We keep getting asked for a radial live tool holder for drum-turret lathes: it bolts to one station, takes the turret's drive and turns a drill or end mill at right angles to the work, 1:1, up to 6,000 rpm. Customers already own ER32 collets and use shanks up to 20 mm. Plan on 1,000 a year at a factory cost under 600 euros. We're a small precision machine shop, so there's no money for dies or moulds, and one fitter does all the building and overhauls.

The turret is fixed. It has a 60 H7 bore, clear for 60 mm behind the mounting face, and four M12 threads on 94 x 84. The holder needs keyways 22 wide and 5.6 deep on two sides, 90 degrees apart. Drive is by an 8 mm tang ending 91.5 mm behind the face, on a shaft no thicker than 25; it slides sideways into the motor's slot as the turret indexes. Coolant arrives at 10 bar through an 8 mm port, 54 across and 26 up from centre. Stay inside 145 x 120 on the face and 105 mm out from it, and under 7.5 kg, because people lift these in by hand.

Worst cuts are 40 N m, 2,000 N sideways at a cutter tip 45 mm beyond the collet nut, and 3,000 N drilling thrust. I'd like 2,000 hours between overhauls at full speed with 1,200 N sideways, and runout within 0.01 mm at the collet seat. Get at least 8 litres a minute onto cutter tips from 50 to 150 mm beyond the nut. Everything sits in coolant and chips, and none of that may reach the bearings or the turret.

**Design reasoning**

Distances run along the spindle from the mounting face, positive towards the cutter.

**1. What the cutter does to the holder**

The nut's front face comes out at +91 empty and at up to +96.2 on a collet, so the 2,000 N side force acts at up to +141.2. That long lever governs the bearings. The tang sees 40 N m, and thrust pushes the spindle towards the turret. I take pull-out as no more than the 3,000 N thrust.

**2. Put the main bearings in the block, not the pilot**

The pilot is only 60 across and needs an O-ring groove, which leaves room for bearings of about 47 outside. A main pair there would have bores of about 25, too small for the collet's 24 mm socket to reach into. In the block I can fit two 7207 angular contact bearings, 35 x 72 x 17, centred at +26.5. The socket reaches 7.5 mm into the front one, the bearings are much larger, and the cutter is up to 114.7 mm ahead of their centre.

They stand back to back from +8 to +45. The keyways and their relief reach 5.8 deep, leaving 2.2 mm of steel behind the bearing bore. Spreading the pair with a 20 mm spacer would stiffen it, but 72 mm bearings cannot move back into the pilot. The nut face would move out to at least 108, past the 105 limit. The spacers are therefore 3 mm long.

A 6005 in the pilot steadies the tang. It is tight on the shaft and slides in its bore as the spindle warms. The main pair's speed factor is 53.5 x 6,000 = 321,000 mm x rpm, below the usual grease limit of about 500,000. That suits grease for life and avoids an oil supply.

**3. One spindle from tang to collet**

A separate drive shaft would add a joint and its runout, so tang, journals and collet seat are one piece of 20MnCr5, case-hardened to 60 HRC.
- **Tang:** it thins to 7 mm at the grinding relief. Shear is about 40,000 / (0.27 x 21 x 7²) = 144 MPa, before the relief's notch effect.
- **Front journal:** at the relief beside the shoulder the section is 34.5 outside and 24 inside. Bending is 2,000 x 98.2 / 3,090 = 64 MPa, again without the notch.
- **Flange:** 76 across, with four notches for a hook spanner. The setter holds the spindle there, so the nut's 130 N m never reaches the tang.

**4. Preload set by grinding, not by feel**

The locknut clamps both inner rings and a spacer against the spindle shoulder. The shaft's grip on the bearings adds preload, so the inner spacer is 3.01 long against 3.00 for the outer and takes it back. P4 bearings serve the runout target.

Drilling thrust runs through the first bearing, the outer spacer and the second outer ring into the body. Pull-out goes into the front cap. A catalogue locknut of 52 would not enter the 50 mm space, so we make one 48 across.

**5. Coolant past the spindle, not through it**

The tang occupies the rear end, so a through-spindle feed would need rotating seals round the 30 mm waist, at 9.4 m/s and 10 bar. That costs money and adds a wearing part. Instead, one slanted 4 mm drilling runs from the inlet to a ball nozzle on the front face.

Eight litres a minute through 4 mm is 10.6 m/s, a velocity head of 0.56 bar. Even ten such heads lost would take only 5.6 bar.

The ball sits in a 60 degree cone, wedged by a countersunk screw. It seals on a full ring up to 29 degrees from straight. The spindle flange limits a straight tube: at 12 degrees inward it clears by 2 mm. The jet then wets a 20 mm drill from about 130 mm beyond the nut. For shorter or thinner cutters the setter bends the end of the soft brass tube.

**6. Keeping coolant out at 6,000 rpm**

The flange throws off splash. Behind it a 63 mm slinger turns in a 64 mm bore and throws what enters into a catch groove with four drains, so one is low at any station. Then comes a seal on a 45 mm land. Its surface runs at 14 m/s, so it has a PTFE lip that may run dry. The rear cover has its own seal and four drains. O-rings seal pilot, cap and cover.

**7. A block kept close round its bolts and port**

Bolt heads with 20 mm counterbores on 84 centres need 104 mm. The block is 108 high, 130 wide and 51 thick, with corners turned to 158. Filling the allowed 145 x 120 would add at least 1.3 kg and break the mass limit.

**Making 1,000 a year**

Batches on CNC machines suit this volume; a casting would need patterns and still need every fit machined.
- **Body:** C45 billet bought quenched and tempered, which saves a hardening step and later distortion. Turn, mill, gun-drill the gallery, grind, blacken. The bores step down from the front, so both bearing seats can be cut in line.
- **Spindle:** turn, mill, carburise with the threads masked, grind. It needs a centre hole and reliefs at the ground shoulders.
- **Cap and cover:** C45, turned, milled and drilled; the cap's seating faces are ground.
- **Spacers:** 100Cr6 tube, turned, hardened and ground, then matched in pairs.
- **Locknut:** 42CrMo4 bar at 30 HRC, turned, with the clamping face ground.
- **Nozzle, tube and lock pads:** turned brass ball, sawn brass tube and wire.
- **Bought:** bearings, seals, O-rings, circlip, screws and the ER32 ball-bearing nut. Buying the nut serves the cost aim.

**Building it as a cartridge**

1. Fit the jack screw to the body. Pair the spacers, and grind the cap spigot to the measured bore and bearings.
2. Press the seals into cap and cover; add their O-rings.
3. Slide the cap over the spindle from the tang end.
4. Press on the first bearing, the spacers and the second bearing. Tighten the locknut and lock it with two screws on brass pads.
5. Fit the rear bearing and circlip.
6. Slide the cartridge into the body and tighten four M6 screws.
7. Fit the rear cover over a sleeve on the tang and tighten its four M3 screws, then fit the pilot O-ring and collet nut.
8. Solder the tube into its ball, fit the nozzle and clamp screw, run in, and check heat and runout.

At overhaul, once the nozzle is off, the same four M6 screws free the whole cartridge from the front.

**Check against the brief**

| Target | Verdict |
|---|---|
| Turret and collet interfaces | Met by the drawn sizes: pilot 59.971 to 59.990, bolts 94 x 84, 22 mm keyways, 8 mm tang, port and ER32 seat. The keyway width still needs limits |
| 60 mm clear bore | Met: cover screw heads end 52.5 behind the face |
| 145 x 120 face | Met with the nozzle parked or aimed at the cutter: 130 x 108. Missed when aimed outward: the tube can pass the edge until a stop limits its swing |
| 105 mm out | Met: nut at 96.2 at most, straight tube at about 95 |
| 7.5 kg | Met: about 6.8 kg |
| 40 N m and 2,000 N | Not yet shown in the spindle: fatigue at the notches must be worked out from the stresses above; bearings at the full side force to be tested |
| 3,000 N thrust | Direct path into the body; to be tested |
| 6,000 rpm | Speed factor suits grease; heat to be tested |
| 2,000 hours | Missed at the worst fit. Estimated 2,400 hours in mid-range, but 1,050 with the least rear-bearing play and 1,800 with the most. Before release, the play must be given limits near mid-range, and each rear bearing picked to suit its measured journal and bore, which costs the fitter time. The model has neither the limits nor the matching yet. The estimates must also be checked with the tip at +141.2 |
| Runout 0.01 mm | To be tested; the collet seat first needs a runout limit to the journals, which the model lacks |
| 8 l/min at 10 bar | To be tested; the margin is large |
| Tips 50 to 150 mm out | Reachable, but most cutters need the tube bent; to be tested |
| Coolant kept out | To be tested. Nothing in the model seals the port at the mounting face; the buyer must be asked whether the turret carries that seal |
| 600 euros | Not costed; parts and hours must be priced before release. Served by the bought nut, pre-treated body and fixed coolant path |

Trade-offs and open points:
- Swung past 29 degrees, as when parked, the nozzle leaks round its ball.
- Open: nothing stops the tube being aimed into the flange. The ball needs a stop before release; until then the setter must turn the spindle by hand first.
- Open: the clamp screw is for 2 N m; much over 3 may bend it. It needs a stouter clamp or the torque marked beside it.
- The jack screw only breaks a stuck holder loose; the rest is drawn out by hand.
- The front seal comes off only after the bearings.

design.py (build123d, millimetres) builds the pieces and their assembly, and ends with product, the parts list, where each made piece names the folder of its shop programs. Its other words: bodies: what moves as one, the first standing still; joins: how the copies of a body hold; joints: a tree, each at 0 in the pose drawn; after: joints that move first; holds_by: the pair that keeps a setting, or hand, or load; flexible: thin and springy; stops: copies that meet at the end of a range; order: each copy with the way it comes from, and how far; show: about six seconds of the product at work; stands: false if it is held, hung or bolted down; mounted: what a wall, door or bench holds; comes_out: pulls right out; part_of: the larger machine; yearly: how many are made in a year; spec: the ratings, loads, sizes and flows of such a product; turn: leaves its place by turning; tolerances: datums, sizes and fits that matter, by piece.

FILE: design.py
"""Straight live tool holder for a lathe turret: tang drive, ER32 nose, 6000 rpm."""
from math import cos, dist, radians, sin, sqrt, tan

from build123d import *


# Stations (z) run along the spindle from the mounting face to the nose; x and y are seen from the nose.
EDGE, BREAK, LEAD_IN = 0.5, 0.3, 1.5
K5, G6 = 0.01, -0.02  # on the diameter of the rear journal, and of spigots
P4_FIT = 0.003  # on the front journal; its bearings are picked by their marked bores for a grip of 0.004 to 0.008
P4_BAND, K5_BAND, G6_BAND = [-0.003, 0.003], [-0.008, 0.001], [-0.009, 0.01]  # about the drawn front journal, rear journal and pilot
SPACER_BAND, TANG_BAND = 0.003, 0.005  # each way, on a ground face
THREAD_6G = -0.08  # on the diameters of outside threads, ISO 965

# Body
WIDTH, HEIGHT, THICK, CORNER_D = 130, 108, 51, 158
PILOT_D, PILOT_END = 60 + G6, -44.5
BOLT_X, BOLT_Y, BOLT_D, BOLT_HEAD_D, BOLT_HEAD_DEPTH = 94, 84, 14, 20, 13  # for ISO 4762 M12
KEY_W, KEY_DEPTH, KEY_START, KEY_R, KEY_ANGLES = 22, 5.6, 31.5, 7, (0, 90)
KEY_RELIEF_W, KEY_RELIEF, KEY_BEVEL_L, KEY_BEVEL_R = 20, 0.2, 16, 4
JACK_AT, JACK_M, JACK_THREAD_L, JACK_KEY_D = (32, 48), 8, 18, 9  # its screw breaks a stuck holder loose
INLET_AT, INLET_D = (54, 26), 8
INLET_DEPTH, GALLERY_D, GALLERY_END, RISER_D, RISER_DEPTH = 8, 4, 39, 6, 16

# Bearings (ISO 15) and catalogue lip seals: bore, outside, width
FRONT_ID, FRONT_OD, FRONT_W = FRONT_BEARING = 35, 72, 17  # 7207
REAR_ID, REAR_OD, REAR_W = REAR_BEARING = 25, 47, 12  # 6005
FRONT_JOURNAL, REAR_JOURNAL, ABUTMENT_D = FRONT_ID + P4_FIT, REAR_ID + K5, 64
LAND_D, FRONT_SEAL_OD, SHAFT_D, REAR_SEAL_OD, SEAL_W = 45, 62, 23, 35, 7  # seals
LAND_LEAD_D, LAND_LEAD_L = LAND_D - 3.5, 4  # ISO 6194 lead-in: the front seal goes on lip first
SEAL_GRIP = 0.25  # of a seal's rubber rim in its seat
SHOULDER_Z, REAR_SHOULDER_Z, WAIST_D, SPACER_L = 45, -16, 30, 3
SPACER_OFFSET = 0.01  # paired within 0.002: the longer inner spacer takes back the preload that the journal's grip adds
SPACER_Z = SHOULDER_Z - FRONT_W - SPACER_L
STACK_Z = SPACER_Z - FRONT_W
REAR_Z = REAR_SHOULDER_Z - REAR_W
INNER_SPACER = FRONT_ID + 0.05, LAND_D, SPACER_L + SPACER_OFFSET
OUTER_SPACER = ABUTMENT_D, FRONT_OD - 0.05, SPACER_L
CLIP_D, CLIP_T, CLIP_GROOVE_W = 23.9, 1.2, 1.3  # DIN 471
LOCKNUT_D, LOCKNUT_L, LOCKNUT_ROOM_D = 48, 11, 50  # slimmer than a catalogue nut, to go into the pilot
LOCKNUT_Z = STACK_Z - LOCKNUT_L
LOCKNUT_SLOT_W, LOCKNUT_SLOT_DEPTH, LOCKNUT_SLOT_L, LOCK_Z, LOCK_ANGLES = 6, 3, 5, 5, (45, 225)
PAD_D, PAD_L = 3.2, 2.5  # brass under each lock screw, which beds into the spindle's thread
PITCH, SET_M = 1.5, 4

# Spindle
TANG_END, TANG_ROOT, TANG_D, TANG_T, CROWN_R = -91.5, -75.3, 22.4, 8, 20
TANG_FLAT_W, TANG_LEAD, TANG_RELIEF_R, TANG_RELIEF = 17.6, 30, 2, 0.5
LEAD_W, LEAD_RUNOUT_D, LEAD_END = 2.2, 6, TANG_ROOT - 3.1  # lead-in bevels along the flats
LEAD_X, LEAD_Y = TANG_FLAT_W / 2 + LEAD_W, TANG_T / 2 - LEAD_W * tan(radians(TANG_LEAD))
CENTRE_D, CENTRE_CONE_D, CENTRE_DEPTH = 1.6, 3.15, 4  # 60 degree centre hole
FLANGE_D, FLANGE_BACK, FLANGE_FRONT = 76, 63.5, 68
NOTCHES, NOTCH_W, NOTCH_DEPTH = 4, 7, 3
NOTCH_R = 1  # the square corners are rounded for the quench
SLINGER_D, SLINGER_Z, GUTTER_Z, GUTTER_R, GAP = 63, 55.5, 58, 1.5, 0.5  # labyrinth
NOSE_M, NOSE_Z, MOUTH_D, TAPER, SOCKET_D, SOCKET_DEPTH = 40, 83.5, 32, 8, 24, 46  # ISO 15488 ER32
TAPER_END = NOSE_Z - (MOUTH_D - SOCKET_D) / 2 / tan(radians(TAPER))
CROWN_Z = TANG_END + CROWN_R - sqrt(CROWN_R**2 - (TANG_D / 2) ** 2)

# Front cap, from the body's front face
CAP_D, CAP_T, CAP_FLAT, CAP_BOSS_D, CAP_BOSS_H = 104, 8, 38, 78, 11.5
CAP_M, CAP_CIRCLE, CAP_ANGLES = 6, 91, (43, 142, -142, -43)
CAP_HOLE_D, CAP_HEAD_D, CAP_HEAD_DEPTH = 6.6, 11, 4.3
CAP_NIP = 0.02  # the spigot is ground this much longer than the gauged bore and bearings leave room for
CAP_SPIGOT_Z, CAP_SEAL_Z = SHOULDER_Z - THICK - CAP_NIP, -4
CAP_WEB_D, CAP_WEB_Z = 44.5, CAP_SPIGOT_Z + 0.3  # at a seal change the web draws the first bearing off by its inner ring
CATCH_D, CATCH_Z, CATCH_W = CAP_CATCH = 69, 2, 6.5  # takes what the slinger throws off
CAP_DRAIN_Z = 3.5

# Rear cover, outward from the pilot's end
COVER_D, COVER_T, COVER_BOSS_D, COVER_H, COVER_BORE = 59.8, 5, 48, 7.5, 23.6
COVER_M, COVER_CIRCLE, COVER_HOLE_D, COVER_ANGLES = 3, 54, 3.4, (45, 135, 225, 315)
COVER_SEAL_Z, CHAMBER_D = -4.5, 32  # its seal goes on heel first, over a sleeve on the tang
DRAIN_D, DRAIN_SPOT_D, DRAIN_SPOT_DEPTH, DRAIN_DEPTH = 2.5, 4, 3.5, 16
DRAIN_R, DRAIN_SLANT, DRAIN_ANGLES = 28.5, 60, (0, 90, 180, 270)

# Catalogue ball-bearing collet nut and its thrust ring, from their front faces: ISO 15488 ER32
NUT_D, NUT_L, SLOTS, SLOT_W, SLOT_DEPTH, SLOT_END, SLOT_R = 50, 23, 6, 6, 2.5, -6.5, 0.5
COLLET_PROUD = 12.7  # an open collet stands this far out of its seat
RING_D, RING_BORE, RING_CONE, RING_PLAY = 37.5, 27, 30, 0.3
RING_L, RING_RECESS_D, LIP_T, LIP_CUT, LIP_D, LIP_OFFSET = 7.2, 33.3, 1, 1.1, 32.4, 1.2
CONE_END = -BREAK - (RING_RECESS_D - RING_BORE) / 2 / tan(radians(RING_CONE))

# Ball nozzle; the cone of the clamp screw's head, tightened to 2 N m, wedges the ball into a conical seat.
# Straight, the annealed tube wets drills that stand out 130 or more; for shorter cutters the setter bends its end
NOZZLE_AT, NOZZLE_R, TUBE_D, TUBE_L, TUBE_BORE = (-2.5, 46.5, THICK + 0.5), 5, 6, 43.5, 4
NOZZLE_HEEL, NOZZLE_FACE, TUBE_START, TUBE_SOCKET_D = -4.3, 3.8, -1.5, TUBE_D + 0.1
SEAT_ANGLE = 60
SEAT_APEX = NOZZLE_AT[2] - NOZZLE_R / sin(radians(SEAT_ANGLE / 2))
CLAMP_M, CLAMP_HEAD_D, CLAMP_OFFSET = 6, 12, 9.4
CLAMP_AT = (NOZZLE_AT[0] - CLAMP_OFFSET, NOZZLE_AT[1])
CLAMP_Z = NOZZLE_AT[2] + NOZZLE_R * sqrt(2) + CLAMP_HEAD_D / 2 - CLAMP_OFFSET

TAPPED = {3: (2.5, 7, 10), 6: (5, 11, 15)}  # blind threads: core, thread depth, drill depth
SPINDLE_TURN, NUT_TURN, NOZZLE_TILT, NOZZLE_TURN = 15, 8, 53, -20


def polar(diameter, angles):
    return [(diameter / 2 * cos(radians(a)), diameter / 2 * sin(radians(a))) for a in angles]


BOLTS = [(x * BOLT_X / 2, y * BOLT_Y / 2) for x, y in ((1, 1), (-1, 1), (-1, -1), (1, -1))]
CAP_SCREWS, COVER_SCREWS = polar(CAP_CIRCLE, CAP_ANGLES), polar(COVER_CIRCLE, COVER_ANGLES)
CAP_DRAINS = [(0, CAP_FLAT), (CAP_D / 2, 0), (0, -CAP_FLAT), (-CAP_D / 2, 0)]
GALLERY_FROM = Vector(*INLET_AT, EDGE)
GALLERY = Vector(*NOZZLE_AT[:2], GALLERY_END) - GALLERY_FROM

# Turned outlines with z rising: (diameter, z) or (diameter, z, chamfer). Grooves: (root diameter, z, width).
BODY_OUT = [(PILOT_D, PILOT_END, BREAK), (PILOT_D, 0), (CORNER_D, 0, EDGE), (CORNER_D, THICK, EDGE)]
BODY_IN = [(REAR_OD + 1.2, PILOT_END), (REAR_OD, PILOT_END + LEAD_IN), (REAR_OD, LOCKNUT_Z - 4), (LOCKNUT_ROOM_D, LOCKNUT_Z - 1),
           (LOCKNUT_ROOM_D, STACK_Z), (FRONT_OD, STACK_Z), (FRONT_OD, THICK - LEAD_IN), (FRONT_OD + 1.2, THICK)]
PILOT_GROOVE, PILOT_RELIEF = (54.7, -10, 4), (59.4, -2, 2)
BORE_RELIEF = (FRONT_OD + 0.5, STACK_Z, 2)

SPINDLE_TAIL = [(TANG_D, CROWN_Z), (TANG_D, TANG_ROOT), (SHAFT_D, TANG_ROOT + EDGE), (SHAFT_D, REAR_Z - 4),
                (REAR_JOURNAL, REAR_Z - 3), (REAR_JOURNAL, REAR_SHOULDER_Z), (WAIST_D, REAR_SHOULDER_Z, EDGE),
                (WAIST_D, LOCKNUT_Z - 1), (FRONT_ID, LOCKNUT_Z - 1, 1), (FRONT_ID, STACK_Z - 1),
                (FRONT_JOURNAL, STACK_Z), (FRONT_JOURNAL, SHOULDER_Z), (LAND_LEAD_D, SHOULDER_Z),
                (LAND_D, SHOULDER_Z + LAND_LEAD_L), (LAND_D, SLINGER_Z), (SLINGER_D, SLINGER_Z, BREAK),
                (SLINGER_D, FLANGE_BACK, 1), (FLANGE_D, FLANGE_BACK, BREAK)]
SPINDLE_NOSE = [(FLANGE_D, FLANGE_FRONT, BREAK), (NOSE_M, FLANGE_FRONT), (NOSE_M, NOSE_Z, 1)]
SPINDLE_IN = [(SOCKET_D, NOSE_Z - SOCKET_DEPTH), (SOCKET_D, TAPER_END), (MOUTH_D, NOSE_Z)]
CLIP_GROOVE = (CLIP_D, REAR_Z - CLIP_GROOVE_W, CLIP_GROOVE_W)
TAIL_GROOVES = [(SHAFT_D - 0.5, REAR_Z - 6, 2), (REAR_ID - 0.5, REAR_SHOULDER_Z - 2, 2), (FRONT_ID - 2.3, STACK_Z - 2, 3),
                (LAND_D - 0.5, SLINGER_Z - 2, 2)]
SHOULDER_RELIEF, NOSE_RELIEF = (FRONT_ID - 0.5, SHOULDER_Z - 2, 2), (NOSE_M - 2.3, FLANGE_FRONT, 2.3)

CAP_OUT = [(FRONT_OD + G6, CAP_SPIGOT_Z, BREAK), (FRONT_OD + G6, 0), (CAP_D, 0, BREAK), (CAP_D, CAP_T, BREAK),
           (CAP_BOSS_D, CAP_T), (CAP_BOSS_D, CAP_BOSS_H, 1.5)]
CAP_IN = [(ABUTMENT_D, CAP_SPIGOT_Z), (ABUTMENT_D, CAP_WEB_Z), (CAP_WEB_D, CAP_WEB_Z), (CAP_WEB_D, CAP_SEAL_Z),
          (FRONT_SEAL_OD, CAP_SEAL_Z), (FRONT_SEAL_OD, CATCH_Z, EDGE), (SLINGER_D + 2 * GAP, CATCH_Z),
          (SLINGER_D + 2 * GAP, CAP_BOSS_H, BREAK)]
CAP_GROOVE, CAP_RELIEF = (69.6, -4.7, 2.1), (FRONT_OD - 0.5, -1.5, 1.5)

COVER_OUT = [(REAR_OD + G6, COVER_SEAL_Z - SEAL_W, EDGE), (REAR_OD + G6, 0), (COVER_D, 0, BREAK),
             (COVER_D, COVER_T, BREAK), (COVER_BOSS_D, COVER_T), (COVER_BOSS_D, COVER_H, EDGE)]
COVER_IN = [(REAR_SEAL_OD, COVER_SEAL_Z - SEAL_W, EDGE), (REAR_SEAL_OD, COVER_SEAL_Z), (CHAMBER_D, COVER_SEAL_Z),
            (CHAMBER_D, COVER_T), (COVER_BORE, COVER_T), (COVER_BORE, COVER_H)]
COVER_GROOVE = (44.6, -9.5, 2.1)

LOCKNUT_OUT = [(LOCKNUT_D, 0, EDGE), (LOCKNUT_D, LOCKNUT_L - 2), (LAND_D, LOCKNUT_L)]
LOCKNUT_IN = [(FRONT_ID, 0), (FRONT_ID, LOCKNUT_L)]

NUT_OUT = [(NUT_D, -NUT_L, EDGE), (NUT_D, 0, 0.8)]
NUT_IN = [(NOSE_M, -NUT_L), (NOSE_M, -RING_L), (RING_D + RING_PLAY, -RING_L), (RING_D + RING_PLAY, 0)]
NUT_RELIEF = (NOSE_M + 0.5, -RING_L - 3, 3)
RING_OUT = [(RING_D, -RING_L, BREAK), (RING_D, 0, BREAK)]
RING_IN = [(RING_BORE + 2, -RING_L), (RING_BORE + 2, LIP_T - RING_L), (RING_RECESS_D, LIP_T - RING_L),
           (RING_RECESS_D, CONE_END), (RING_BORE, -BREAK), (RING_BORE, 0)]


def chamfered(outline):
    """The (radius, z) corners of an outline, with its chamfers cut."""
    corners = [(d / 2, z) for d, z, *_ in outline]
    points = []
    for i, (r, z) in enumerate(corners):
        if len(outline[i]) == 2:
            points.append((r, z))
            continue
        for other in (corners[i - 1], corners[(i + 1) % len(corners)]):
            share = outline[i][2] / dist((r, z), other)
            points.append((r + (other[0] - r) * share, z + (other[1] - z) * share))
    return points


def section(outside, inside):
    """The half section between two outlines."""
    with BuildSketch(Plane.XZ) as sketch:
        Polygon(*chamfered(outside + inside[::-1]), align=None)
    return sketch.sketch.face()


def cut_grooves(grooves, open_to):
    for root, z, width in grooves:
        small, large = sorted((root, open_to))
        revolve(section([(large, z), (large, z + width)], [(small, z), (small, z + width)]), Axis.Z, mode=Mode.SUBTRACT)


def middle(groove):
    _, z, width = groove
    return Pos(0, 0, z + width / 2)


def drill(diameter, depth, point=140):
    """Blind holes with the drill's point, at the current locations."""
    down = (Align.CENTER, Align.CENTER, Align.MAX)
    Cylinder(diameter / 2, depth, align=down, mode=Mode.SUBTRACT)
    with Locations((0, 0, -depth)):
        Cone(0, diameter / 2, diameter / 2 / tan(radians(point / 2)), align=down, mode=Mode.SUBTRACT)


def tap(size):
    core, thread_depth, drill_depth = TAPPED[size]
    Cylinder(size / 2, thread_depth, align=(Align.CENTER, Align.CENTER, Align.MAX), mode=Mode.SUBTRACT)
    drill(core, drill_depth)


def cut_socket(across, z, depth):
    with BuildSketch(Plane.XY.offset(z)) as hexagon:
        RegularPolygon(across / 2, 6, major_radius=False)
    extrude(hexagon.sketch, -depth, mode=Mode.SUBTRACT)


def make_body():
    with BuildPart() as body:
        with BuildSketch():
            Rectangle(WIDTH, HEIGHT)
        extrude(amount=THICK)
        for angle in KEY_ANGLES:
            with BuildSketch(Plane.XY.rotated((0, 0, angle))), Locations((KEY_START, 0)):
                RectangleRounded(WIDTH / 2, KEY_W, KEY_R, align=(Align.MIN, Align.CENTER))
            extrude(amount=KEY_DEPTH, mode=Mode.SUBTRACT)
        levels = body.edges().group_by(Axis.Z)
        chamfer(levels[0] + levels[-1], EDGE)
        for angle in KEY_ANGLES:
            with BuildSketch(Plane.XY.rotated((0, 0, angle))), Locations((KEY_START + KEY_RELIEF, 0)):
                SlotOverall(WIDTH / 2, KEY_RELIEF_W, align=(Align.MIN, Align.CENTER))
            extrude(amount=KEY_DEPTH + KEY_RELIEF, mode=Mode.SUBTRACT)
        for angle, side in zip(KEY_ANGLES, (WIDTH / 2, HEIGHT / 2)):
            with BuildSketch(Plane.XY.offset(KEY_DEPTH + KEY_RELIEF + EDGE).rotated((0, 0, angle))), Locations((side + KEY_BEVEL_R, 0)):
                SlotCenterToCenter(KEY_BEVEL_L, 2 * KEY_BEVEL_R, rotation=90)
            extrude(amount=-KEY_RELIEF - EDGE, taper=-45, mode=Mode.SUBTRACT)
        Cylinder(PILOT_D / 2, -PILOT_END, align=(Align.CENTER, Align.CENTER, Align.MAX))
        revolve(section(BODY_OUT, BODY_IN), Axis.Z, mode=Mode.INTERSECT)
        cut_grooves([PILOT_GROOVE, PILOT_RELIEF], PILOT_D)
        cut_grooves([BORE_RELIEF], FRONT_OD)
        with Locations((0, 0, THICK)):
            with Locations(*BOLTS):
                CounterBoreHole(BOLT_D / 2, BOLT_HEAD_D / 2, BOLT_HEAD_DEPTH)
                CounterSinkHole(BOLT_D / 2, BOLT_HEAD_D / 2 + EDGE, counter_sink_angle=90)
            with Locations(JACK_AT):
                CounterBoreHole(JACK_M / 2, JACK_KEY_D / 2, THICK - JACK_THREAD_L)
                CounterSinkHole(JACK_M / 2, JACK_KEY_D / 2 + BREAK, 1, 90)
            with Locations(*CAP_SCREWS):
                tap(CAP_M)
            with Locations(CLAMP_AT):
                tap(CLAMP_M)
            with Locations(NOZZLE_AT[:2]):
                drill(RISER_D, RISER_DEPTH)
                CounterSinkHole(RISER_D / 2, (THICK - SEAT_APEX) * tan(radians(SEAT_ANGLE / 2)), 1, SEAT_ANGLE)
        from_behind = Rot(180, 0, 0)
        with Locations(*BOLTS), Locations(from_behind):
            CounterSinkHole(BOLT_D / 2, BOLT_D / 2 + EDGE, counter_sink_angle=90)
        with Locations(INLET_AT), Locations(from_behind):
            drill(INLET_D, INLET_DEPTH)
            CounterSinkHole(INLET_D / 2, INLET_D / 2 + BREAK, 1, 90)
        with Locations(*COVER_SCREWS), Locations(Pos(0, 0, PILOT_END) * from_behind):
            tap(COVER_M)
        with Locations(Plane(GALLERY_FROM + GALLERY / 2, z_dir=GALLERY).offset(-GALLERY_D)):
            Cylinder(GALLERY_D / 2, GALLERY.length + 2 * GALLERY_D, mode=Mode.SUBTRACT)  # coolant gallery
    return body.part


def make_spindle():
    with BuildPart() as spindle:
        with Locations((0, 0, TANG_END + CROWN_R)):
            Sphere(CROWN_R)
        split(bisect_by=Plane.XY.offset(CROWN_Z), keep=Keep.BOTTOM)
        revolve(section(SPINDLE_TAIL + SPINDLE_NOSE, [(0, CROWN_Z), (0, NOSE_Z - SOCKET_DEPTH)] + SPINDLE_IN), Axis.Z)
        cut_grooves([CLIP_GROOVE, *TAIL_GROOVES, SHOULDER_RELIEF, NOSE_RELIEF], FLANGE_D)
        with Locations((0, 0, GUTTER_Z)):
            Torus(SLINGER_D / 2, GUTTER_R, mode=Mode.SUBTRACT)
        for side in (0, 180):
            with BuildSketch(Plane.XY.offset(LEAD_END).rotated((0, 0, side))):
                Polygon((-LEAD_X, LEAD_Y), (-TANG_FLAT_W / 2, TANG_T / 2), (TANG_FLAT_W / 2, TANG_T / 2), (LEAD_X, LEAD_Y),
                        (LEAD_X, SHAFT_D), (-LEAD_X, SHAFT_D), align=None)
            extrude(amount=TANG_END - LEAD_END, mode=Mode.SUBTRACT)
            with BuildSketch(Plane.YZ.rotated((0, 0, side))), Locations((TANG_T / 2 - TANG_RELIEF, TANG_ROOT - TANG_RELIEF_R)):
                SlotOverall(SHAFT_D, 2 * TANG_RELIEF_R, align=(Align.MIN, Align.CENTER))
            extrude(amount=SHAFT_D, both=True, mode=Mode.SUBTRACT)
            with Locations(*[Rot(0, 0, side) * Pos(x, LEAD_Y, LEAD_END) * Rot(-90, 0, 0) for x in (-LEAD_X, LEAD_X)]):
                with Locations((0, 0, TANG_T + LEAD_RUNOUT_D / 2 * tan(radians(TANG_LEAD)))):
                    drill(LEAD_RUNOUT_D, TANG_T, 180 - 2 * TANG_LEAD)
        with Locations(Pos(0, 0, TANG_END) * Rot(180, 0, 0)):
            CounterSinkHole(CENTRE_D / 2, CENTRE_CONE_D / 2, CENTRE_DEPTH, 60)
        with BuildSketch(Plane.XY.offset(FLANGE_BACK)), PolarLocations(FLANGE_D / 2, NOTCHES):
            RectangleRounded(2 * NOTCH_DEPTH, NOTCH_W, NOTCH_R)
        extrude(amount=FLANGE_FRONT - FLANGE_BACK, mode=Mode.SUBTRACT)
    return spindle.part


def make_front_cap():
    with BuildPart() as cap:
        revolve(section(CAP_OUT, CAP_IN), Axis.Z)
        cut_grooves([CAP_GROOVE, CAP_RELIEF], FRONT_OD)
        cut_grooves([CAP_CATCH], SLINGER_D)
        Box(2 * CAP_D, 2 * CAP_FLAT, CAP_D, mode=Mode.INTERSECT)
        with Locations((0, 0, CAP_T)), Locations(*CAP_SCREWS):
            CounterBoreHole(CAP_HOLE_D / 2, CAP_HEAD_D / 2, CAP_HEAD_DEPTH)
        with Locations(*[Plane((x, y, CAP_DRAIN_Z), z_dir=(x, y, 0)) for x, y in CAP_DRAINS]):
            CounterSinkHole(DRAIN_D / 2, DRAIN_D / 2 + BREAK, CAP_FLAT, 90)
    return cap.part


def make_rear_cover():
    with BuildPart() as cover:
        revolve(section(COVER_OUT, COVER_IN), Axis.Z)
        cut_grooves([COVER_GROOVE], REAR_OD)
        with Locations(*COVER_SCREWS):
            Hole(COVER_HOLE_D / 2)
        with Locations(*[Rot(0, 0, a) * Pos(DRAIN_R, 0, COVER_T) * Rot(0, DRAIN_SLANT, 0) for a in DRAIN_ANGLES]):
            Cylinder(DRAIN_SPOT_D / 2, 2 * DRAIN_SPOT_DEPTH, mode=Mode.SUBTRACT)
            drill(DRAIN_D, DRAIN_DEPTH)  # drains the chamber outside the seal
    return cover.part


def make_locknut():
    with BuildPart() as nut:
        revolve(section(LOCKNUT_OUT, LOCKNUT_IN), Axis.Z)
        with BuildSketch(), PolarLocations(LOCKNUT_D / 2, NOTCHES):
            RectangleRounded(2 * LOCKNUT_SLOT_DEPTH, LOCKNUT_SLOT_W, NOTCH_R)
        extrude(amount=LOCKNUT_SLOT_L, mode=Mode.SUBTRACT)
        with Locations(Pos(0, 0, LOCK_Z) * Rot(0, 0, LOCK_ANGLES[0]) * Rot(0, 90, 0)):
            Hole(SET_M / 2)
    return nut.part


def make_lock_pad():
    with BuildPart() as pad:
        Cylinder(PAD_D / 2, PAD_L, align=(Align.CENTER, Align.CENTER, Align.MIN))
    return pad.part


def plain_ring(bore, outside, length, edge=BREAK):
    with BuildPart() as ring:
        revolve(section([(outside, 0, edge), (outside, length, edge)], [(bore, 0, edge), (bore, length, edge)]), Axis.Z)
    return ring.part


def make_inner_spacer():
    return plain_ring(*INNER_SPACER)


def make_outer_spacer():
    return plain_ring(*OUTER_SPACER)


def make_collet_nut():
    with BuildPart() as slot:
        with BuildSketch(Plane.YZ.offset(NUT_D / 2)), Locations((0, SLOT_END - NUT_L / 2)):
            SlotOverall(NUT_L, SLOT_W, rotation=90)
        extrude(amount=-SLOT_DEPTH)
        fillet(slot.edges().group_by(Axis.X)[0], SLOT_R)
    with BuildPart() as nut:
        revolve(section(NUT_OUT, NUT_IN), Axis.Z)
        cut_grooves([NUT_RELIEF], NOSE_M)
        with PolarLocations(0, SLOTS):
            add(slot.part, mode=Mode.SUBTRACT)
        rim = nut.faces().sort_by(SortBy.AREA)[-1]
        chamfer(rim.edges().filter_by_position(Axis.Z, 1 - NUT_L, SLOT_END + 1), BREAK)
    return nut.part


def make_thrust_ring():
    with BuildPart() as ring:
        revolve(section(RING_OUT, RING_IN), Axis.Z)
        with BuildSketch(Plane.XY.offset(-RING_L)), Locations((0, -LIP_OFFSET)):
            Circle(LIP_D / 2)  # leaves the off-centre lip that pulls the collet out
        extrude(amount=LIP_CUT, mode=Mode.SUBTRACT)
    return ring.part


def make_nozzle():
    with BuildPart() as nozzle:
        Sphere(NOZZLE_R)
        split(bisect_by=Plane.XY.offset(NOZZLE_HEEL))
        split(bisect_by=Plane.XY.offset(NOZZLE_FACE), keep=Keep.BOTTOM)
        with Locations((0, 0, NOZZLE_FACE)):
            CounterBoreHole(TUBE_BORE / 2, TUBE_SOCKET_D / 2, NOZZLE_FACE - TUBE_START)
    return nozzle.part


def make_nozzle_tube():
    with BuildPart() as tube:
        with BuildSketch(Plane.XY.offset(TUBE_START)):
            Circle(TUBE_D / 2)
            Circle(TUBE_BORE / 2, mode=Mode.SUBTRACT)
        extrude(amount=TUBE_L - TUBE_START)
    return tube.part


def make_bearing(bore, outside, width):
    """Inner ring and outer ring."""
    between = bore + (outside - bore) / 3
    return plain_ring(bore, between, width, EDGE), plain_ring(between + 0.2, outside, width, EDGE)


def make_seal(shaft, outside):
    """Its lip points to +z."""
    with BuildPart() as seal:
        revolve(section([(outside, 0, EDGE), (outside, SEAL_W, EDGE), (outside - 3, SEAL_W), (outside - 3, 1.5),
                         (shaft + 4, 1.5), (shaft + 4, SEAL_W - 1)],
                        [(shaft + 1.5, 0), (shaft + 1.5, 2), (shaft - 0.4, SEAL_W - 2), (shaft + 1.5, SEAL_W - 1)]), Axis.Z)
    return seal.part


def make_o_ring(bore, cord):
    with BuildPart() as ring:
        Torus((bore + cord) / 2, cord / 2)
    return ring.part


def make_circlip():
    with BuildPart() as clip:
        with BuildSketch():
            with Locations((-0.6, 0)):
                Circle(CLIP_D / 2 + 2.4)
            eyes = polar(CLIP_D + 4.2, (-13, 13))
            with Locations(*eyes):
                Circle(2.3)
                Circle(1, mode=Mode.SUBTRACT)
            Circle(CLIP_D / 2, mode=Mode.SUBTRACT)
            Rectangle(CLIP_D, 2.4, align=(Align.MIN, Align.CENTER), mode=Mode.SUBTRACT)
        extrude(amount=CLIP_T)
    return clip.part


def make_socket_screw(size, length, head_d, head_h, key, knurls=0):
    with BuildPart() as screw:
        revolve(section([(size, -length, size / 10), (size, 0), (head_d, 0), (head_d, head_h, size / 10)], [(0, -length), (0, head_h)]), Axis.Z)
        cut_socket(key, head_h, 0.55 * head_h)
        if knurls:
            with BuildSketch(), PolarLocations(head_d / 2, knurls):
                Rectangle(0.2, 0.2, rotation=45)
            extrude(amount=head_h, mode=Mode.SUBTRACT)
    return screw.part


def make_set_screw(size, length, cup=False):
    with BuildPart() as screw:
        point = [(0.55 * size, -length), (0, 0.15 * size - length)] if cup else [(0, -length)]
        revolve(section([(size, -length, 0.18 * size), (size, 0)], point + [(0, 0)]), Axis.Z)
        cut_socket(size / 2, 0, 0.4 * size)
    return screw.part


def make_clamp_screw(length):
    """Countersunk; z = 0 is the wide end of the cone."""
    with BuildPart() as screw:
        revolve(section([(CLAMP_M, BREAK - length, EDGE), (CLAMP_M, (CLAMP_M - CLAMP_HEAD_D) / 2), (CLAMP_HEAD_D, 0), (CLAMP_HEAD_D, BREAK)],
                        [(0, BREAK - length), (0, BREAK)]), Axis.Z)
        cut_socket(4, BREAK, 2.5)
    return screw.part


HOLDER = Plane((0, 0, HEIGHT / 2), x_dir=(-1, 0, 0), z_dir=(0, 1, 0)).location
SPINDLE = HOLDER * Rot(0, 0, SPINDLE_TURN)
CAP = HOLDER * Pos(0, 0, THICK)
COVER = HOLDER * Pos(0, 0, PILOT_END) * Rot(180, 0, 0)
LOCKNUT = SPINDLE * Pos(0, 0, LOCKNUT_Z)
NUT = HOLDER * Pos(0, 0, FLANGE_FRONT + NUT_L) * Rot(0, 0, NUT_TURN)
NOZZLE = HOLDER * Pos(NOZZLE_AT) * Rot(0, 0, NOZZLE_TURN) * Rot(0, NOZZLE_TILT, 0)
CLAMP = HOLDER * Pos(*CLAMP_AT, CLAMP_Z)
CAP_SCREW_L, COVER_SCREW_L, CLAMP_L, JACK_L, LOCK_L = 12, 10, 12, 20, 4
JACK = HOLDER * Pos(*JACK_AT, JACK_L + GAP)
LOCKS = [LOCKNUT * Rot(0, 0, a) * Pos(FRONT_ID / 2, 0, LOCK_Z) * Rot(0, 90, 0) for a in LOCK_ANGLES]
BEARING_PLACES = [HOLDER * Pos(0, 0, z) for z in (SHOULDER_Z - FRONT_W, STACK_Z)]

if __name__ == "__main__":
    front_inner, front_outer = make_bearing(*FRONT_BEARING)
    rear_inner, rear_outer = make_bearing(*REAR_BEARING)
    cap_screw = make_socket_screw(CAP_M, CAP_SCREW_L, 10, 4, 4)
    cover_screw = make_socket_screw(COVER_M, COVER_SCREW_L, 5.5, 3, 2.5, knurls=30)
    lock_screw, lock_pad = make_set_screw(SET_M, LOCK_L), make_lock_pad()
    assembly = Compound(children=[
        HOLDER * make_body(),  # Body-1
        SPINDLE * make_spindle(),  # Spindle-1
        CAP * make_front_cap(),  # Front cap-1
        CAP * Pos(0, 0, CAP_SEAL_Z) * make_seal(LAND_D, FRONT_SEAL_OD + SEAL_GRIP),  # Front seal-1
        CAP * middle(CAP_GROOVE) * make_o_ring(69, 1.5),  # Cap O-ring-1
        *[CAP * Pos(x, y, CAP_T - CAP_HEAD_DEPTH) * cap_screw for x, y in CAP_SCREWS],  # Cap screw
        *[place * front_inner for place in BEARING_PLACES],  # Front bearing inner
        *[place * front_outer for place in BEARING_PLACES],  # Front bearing outer
        HOLDER * Pos(0, 0, SPACER_Z) * make_inner_spacer(),  # Inner spacer-1
        HOLDER * Pos(0, 0, SPACER_Z) * make_outer_spacer(),  # Outer spacer-1
        LOCKNUT * make_locknut(),  # Locknut-1
        *[place * lock_pad for place in LOCKS],  # Lock pad
        *[place * Pos(0, 0, PAD_L + LOCK_L) * lock_screw for place in LOCKS],  # Lock screw
        HOLDER * Pos(0, 0, REAR_Z) * rear_inner,  # Rear bearing inner-1
        HOLDER * Pos(0, 0, REAR_Z) * rear_outer,  # Rear bearing outer-1
        SPINDLE * Pos(0, 0, REAR_Z - CLIP_T) * make_circlip(),  # Circlip-1
        COVER * make_rear_cover(),  # Rear cover-1
        COVER * Pos(0, 0, COVER_SEAL_Z - SEAL_W) * make_seal(SHAFT_D, REAR_SEAL_OD + SEAL_GRIP),  # Rear seal-1
        COVER * middle(COVER_GROOVE) * make_o_ring(44.5, 1.5),  # Cover O-ring-1
        *[COVER * Pos(x, y, COVER_T) * cover_screw for x, y in COVER_SCREWS],  # Cover screw
        HOLDER * middle(PILOT_GROOVE) * make_o_ring(54.5, 3),  # Pilot O-ring-1
        NUT * make_collet_nut(),  # Collet nut-1
        NUT * make_thrust_ring(),  # Thrust ring-1
        NOZZLE * make_nozzle(),  # Nozzle-1
        NOZZLE * make_nozzle_tube(),  # Nozzle tube-1
        CLAMP * make_clamp_screw(CLAMP_L),  # Clamp screw-1
        JACK * make_set_screw(JACK_M, JACK_L, cup=True),  # Jack screw-1
    ])


def point(place, x=0, y=0, z=0):
    return list((place * Pos(x, y, z)).position)


def way(place):
    return list(place.z_axis.direction)


def copies(name, count):
    return [f"{name}-{i + 1}" for i in range(count)]


def thread(male, d, pitch, start, end):
    return {"male": male, "d": d, "pitch": pitch, "from": [0, 0, start], "to": [0, 0, end]}


def put(names, side, travel):
    return {"put": names, "from": side, "travel": travel}


FRONT, REAR = [0, 1, 0], [0, -1, 0]
CUTTER_REACH = 45  # an end mill's tip before the nut
AIM, AIM_LEAN = 52, -4  # the nozzle's swing from parked to a long drill's tip, clear of the flange
AIMED = Pos(NOZZLE.position) * Rot(-AIM_LEAN, 0, -AIM) * Pos(-NOZZLE.position) * NOZZLE
BLACK, CASE_STEEL, BEARING_STEEL = "blackened steel", "case-hardening steel 20MnCr5", "bearing steel 100Cr6"
ANGULAR = {"bought": "angular contact ball bearing 7207 AC P4, 35x72x17, of a lightly preloaded back-to-back pair, greased",
           "material": BEARING_STEEL, "finish": "steel"}
DEEP_GROOVE = {"bought": "deep groove ball bearing 6005 C3, 25x47x12, greased", "material": BEARING_STEEL, "finish": "steel"}
ER_NUT = "ball-bearing collet nut ER32, ISO 15488, M40x1.5, for 170 N m"

product = {
    "name": "Radial live tool holder",
    "yearly": 1000,
    "part_of": "lathe turret",
    "stands": False,
    "mounted": ["Body-1"],
    "pieces": {
        "Body": {"folder": "body", "material": "steel C45", "finish": BLACK},
        "Spindle": {"folder": "spindle", "material": CASE_STEEL, "finish": BLACK, "inside": "steel",
                    "threads": [thread(True, NOSE_M, PITCH, FLANGE_FRONT + NOSE_RELIEF[2], NOSE_Z),
                                thread(True, FRONT_ID, PITCH, LOCKNUT_Z - 1, STACK_Z - 2)]},
        "Front cap": {"folder": "front_cap", "material": "steel C45", "finish": BLACK},
        "Rear cover": {"folder": "rear_cover", "material": "steel C45", "finish": BLACK},
        "Inner spacer": {"folder": "inner_spacer", "material": BEARING_STEEL, "finish": "steel"},
        "Outer spacer": {"folder": "outer_spacer", "material": BEARING_STEEL, "finish": "steel"},
        "Locknut": {"folder": "locknut", "material": "alloy steel 42CrMo4", "finish": BLACK, "threads": [thread(False, FRONT_ID, PITCH, 0, LOCKNUT_L)]},
        "Lock pad": {"folder": "lock_pad", "material": "brass C260", "finish": "brass"},
        "Nozzle": {"folder": "nozzle", "material": "brass C360", "finish": "brass"},
        "Nozzle tube": {"folder": "nozzle_tube", "material": "brass C260", "finish": "brass"},
        "Collet nut": {"bought": ER_NUT, "material": CASE_STEEL, "finish": BLACK, "threads": [thread(False, NOSE_M, PITCH, -NUT_L, NUT_RELIEF[1])]},
        "Thrust ring": {"bought": ER_NUT, "material": BEARING_STEEL, "finish": "steel"},
        "Front bearing inner": ANGULAR,
        "Front bearing outer": ANGULAR,
        "Rear bearing inner": DEEP_GROOVE,
        "Rear bearing outer": DEEP_GROOVE,
        "Front seal": {"bought": "rotary shaft seal 45x62x7, FKM case with a dry-running PTFE lip, for 25 m/s", "material": "rubber FKM", "finish": "black rubber"},
        "Rear seal": {"bought": "rotary shaft lip seal 23x35x7 FKM", "material": "rubber FKM", "finish": "black rubber"},
        "Cap O-ring": {"bought": "ORING 69x1.5", "material": "rubber NBR"},
        "Cover O-ring": {"bought": "ORING 44.5x1.5", "material": "rubber NBR"},
        "Pilot O-ring": {"bought": "ORING 54.5x3", "material": "rubber NBR"},
        "Circlip": {"bought": "circlip DIN 471 25x1.2", "material": "spring steel", "finish": BLACK, "flexible": True},
        "Cap screw": {"bought": "low head socket screw DIN 7984 M6x12", "material": "bolt steel 23MnB4", "finish": BLACK,
                      "threads": [thread(True, CAP_M, 1, 0, -CAP_SCREW_L)]},
        "Clamp screw": {"bought": "countersunk socket screw DIN 7991 M6x12, class 10.9", "material": "bolt steel 23MnB4", "finish": BLACK,
                        "threads": [thread(True, CLAMP_M, 1, (CLAMP_M - CLAMP_HEAD_D) / 2, BREAK - CLAMP_L)]},
        "Cover screw": {"bought": "ISO4762 M3x10", "finish": BLACK},
        "Lock screw": {"bought": "ISO4026 M4x4", "finish": BLACK},
        "Jack screw": {"bought": "cup point set screw ISO 4029 M8x20 with nylon locking patch", "material": "bolt steel 23MnB4", "finish": BLACK,
                       "threads": [thread(True, JACK_M, 1.25, 0, -JACK_L)]},
    },
    "tolerances": {
        "Spindle": {"datums": [[LAND_LEAD_D / 2 - 1, 0, SHOULDER_Z], [FRONT_JOURNAL / 2, 0, SPACER_Z]],
                    "features": [{"at": [FRONT_JOURNAL / 2, 0, SPACER_Z], "size": P4_BAND},
                                 {"at": [REAR_JOURNAL / 2, 0, REAR_Z + REAR_W / 2], "size": K5_BAND},
                                 *[{"at": [0, side * TANG_T / 2, (TANG_END + TANG_ROOT) / 2], "place": TANG_BAND} for side in (1, -1)]]},
        "Body": {"features": [{"at": [PILOT_D / 2, 0, PILOT_END / 2], "size": G6_BAND}]},
        **{name: {"datums": [[(bore + outside) / 4, 0, 0]], "features": [{"at": [(bore + outside) / 4, 0, length], "place": SPACER_BAND}]}
           for name, (bore, outside, length) in (("Inner spacer", INNER_SPACER), ("Outer spacer", OUTER_SPACER))},
    },
    "bodies": {
        "housing": ["Body-1"],
        "spindle": ["Spindle-1", *copies("Front bearing inner", 2), "Inner spacer-1", "Locknut-1", *copies("Lock screw", 2),
                    *copies("Lock pad", 2), "Rear bearing inner-1", "Circlip-1"],
        "nut": ["Collet nut-1"],
        "ring": ["Thrust ring-1"],
        "nozzle": ["Nozzle-1", "Nozzle tube-1"],
        "clamp screw": ["Clamp screw-1"],
        "jack screw": ["Jack screw-1"],
    },
    "joins": [
        *[[name, "Spindle-1", "press"] for name in (*copies("Front bearing inner", 2), "Rear bearing inner-1")],
        ["Front seal-1", "Front cap-1", "press"],
        ["Rear seal-1", "Rear cover-1", "press"],
        ["Circlip-1", "Spindle-1", "snap"],
        ["Nozzle tube-1", "Nozzle-1", "solder"],  # silver solder
        # The glue is thread-locking compound, which lets go under the key
        *[[name, "Locknut-1", "glue"] for name in copies("Lock screw", 2)],
        *[[name, "Body-1", "glue"] for name in copies("Cap screw", 4) + copies("Cover screw", 4)],
    ],
    "joints": [
        {"name": "drive", "type": "hinge", "on": "housing", "moves": "spindle", "at": point(HOLDER, z=SPACER_Z), "axis": FRONT},
        {"name": "nut", "type": "screw", "on": "spindle", "moves": "nut", "at": point(NUT), "axis": FRONT, "pitch": PITCH,
         "range": [0, 11 * 360], "comes_out": True},
        {"name": "ring", "type": "hinge", "on": "nut", "moves": "ring", "at": point(NUT, z=-RING_L / 2), "axis": FRONT},
        {"name": "clamp", "type": "screw", "on": "housing", "moves": "clamp screw", "at": point(CLAMP), "axis": FRONT, "pitch": 1,
         "range": [0, 8 * 360], "comes_out": True},
        {"name": "aim", "type": "ball", "on": "housing", "moves": "nozzle", "at": point(NOZZLE), "axis": FRONT,
         "range": {"tilt": [-7, 57], "lean": [-65, 6], "turn": [-5, 129]}, "after": {"clamp": 90}, "holds_by": ["Clamp screw-1", "Nozzle-1"]},
        {"name": "jack", "type": "screw", "on": "housing", "moves": "jack screw", "at": point(JACK), "axis": REAR, "pitch": 1.25,
         "range": [-15 * 360, 17 * 360], "comes_out": True},  # it leaves its thread at either end
    ],
    "stops": [
        {"joint": "nut", "at": 0, "between": ["Collet nut-1", "Spindle-1"]},  # empty; a collet stops it 0.8 to 5.2 sooner
        {"joint": "clamp", "at": 0, "between": ["Clamp screw-1", "Nozzle-1"]},
    ],
    "order": [
        {"put": ["Body-1"]},
        put(["Jack screw-1"], FRONT, 60),
        {"group": "cap", "steps": [{"put": ["Front cap-1"]}, put(["Front seal-1"], FRONT, 20), put(["Cap O-ring-1"], REAR, 10)]},
        {"group": "cartridge", "steps": [
            {"put": ["Spindle-1"]},
            put(["@cap"], REAR, 160),
            put(["Front bearing inner-1", "Front bearing outer-1"], REAR, 145),
            put(["Inner spacer-1", "Outer spacer-1"], REAR, 130),
            put(["Front bearing inner-2", "Front bearing outer-2"], REAR, 125),
            put(["Locknut-1"], REAR, 110),
            *[put([name], way(place), 15) for name, place in zip(copies("Lock pad", 2) + copies("Lock screw", 2), 2 * LOCKS)],
            put(["Rear bearing inner-1", "Rear bearing outer-1"], REAR, 80),
            put(["Circlip-1"], REAR, 70)]},
        put(["@cartridge"], FRONT, 150),
        put(copies("Cap screw", 4), FRONT, 45),
        {"group": "cover", "steps": [{"put": ["Rear cover-1"]}, put(["Rear seal-1"], FRONT, 15), put(["Cover O-ring-1"], FRONT, 10)]},
        put(["@cover"], REAR, 65),
        put(copies("Cover screw", 4), REAR, 55),
        put(["Pilot O-ring-1"], REAR, 90),
        put(["Collet nut-1", "Thrust ring-1"], FRONT, 25),
        {"group": "nozzle", "steps": [{"put": ["Nozzle-1"]}, put(["Nozzle tube-1"], way(NOZZLE), 10)]},
        put(["@nozzle"], FRONT, 50),
        put(["Clamp screw-1"], FRONT, 50),
    ],
    "show": [
        {"move": {"clamp": 90, "nut": 720}, "seconds": 0.8},
        {"move": {"aim.tilt": AIM, "aim.lean": AIM_LEAN}, "seconds": 0.9},
        {"move": {"clamp": 0, "nut": 0}, "seconds": 0.8},
        {"move": {"drive": 1440}, "seconds": 3.5, "steady": True},
    ],
    "spec": {
        "size": [WIDTH, FLANGE_FRONT + NUT_L - TANG_END, HEIGHT],
        "grams": 6800,
        "mates": [["Spindle-1", "ER32 chuck"], ["Collet nut-1", "ER32 nut", point(NUT, z=-COLLET_PROUD), FRONT],
                  ["Body-1", "turret pilot 60 with bolts on 94 x 84"], ["Spindle-1", "drive tang 8"]],
        "loads": [{"joint": "drive", "newton_metres": 40},
                  {"joint": "nut", "newton_metres": 130},
                  {"on": "Spindle-1", "newtons": 2000, "way": [0, 0, -1], "at": point(NUT, z=CUTTER_REACH)},
                  {"on": "Spindle-1", "newtons": 3000, "way": REAR, "at": point(HOLDER, z=NOSE_Z)}],
        "flows": [{"of": "coolant", "bar": 10, "in": point(HOLDER, *INLET_AT, 1), "out": point(AIMED, z=TUBE_L - 1),
                   "open": {"aim.tilt": AIM, "aim.lean": AIM_LEAN}, "bore": 3}],
    },
}
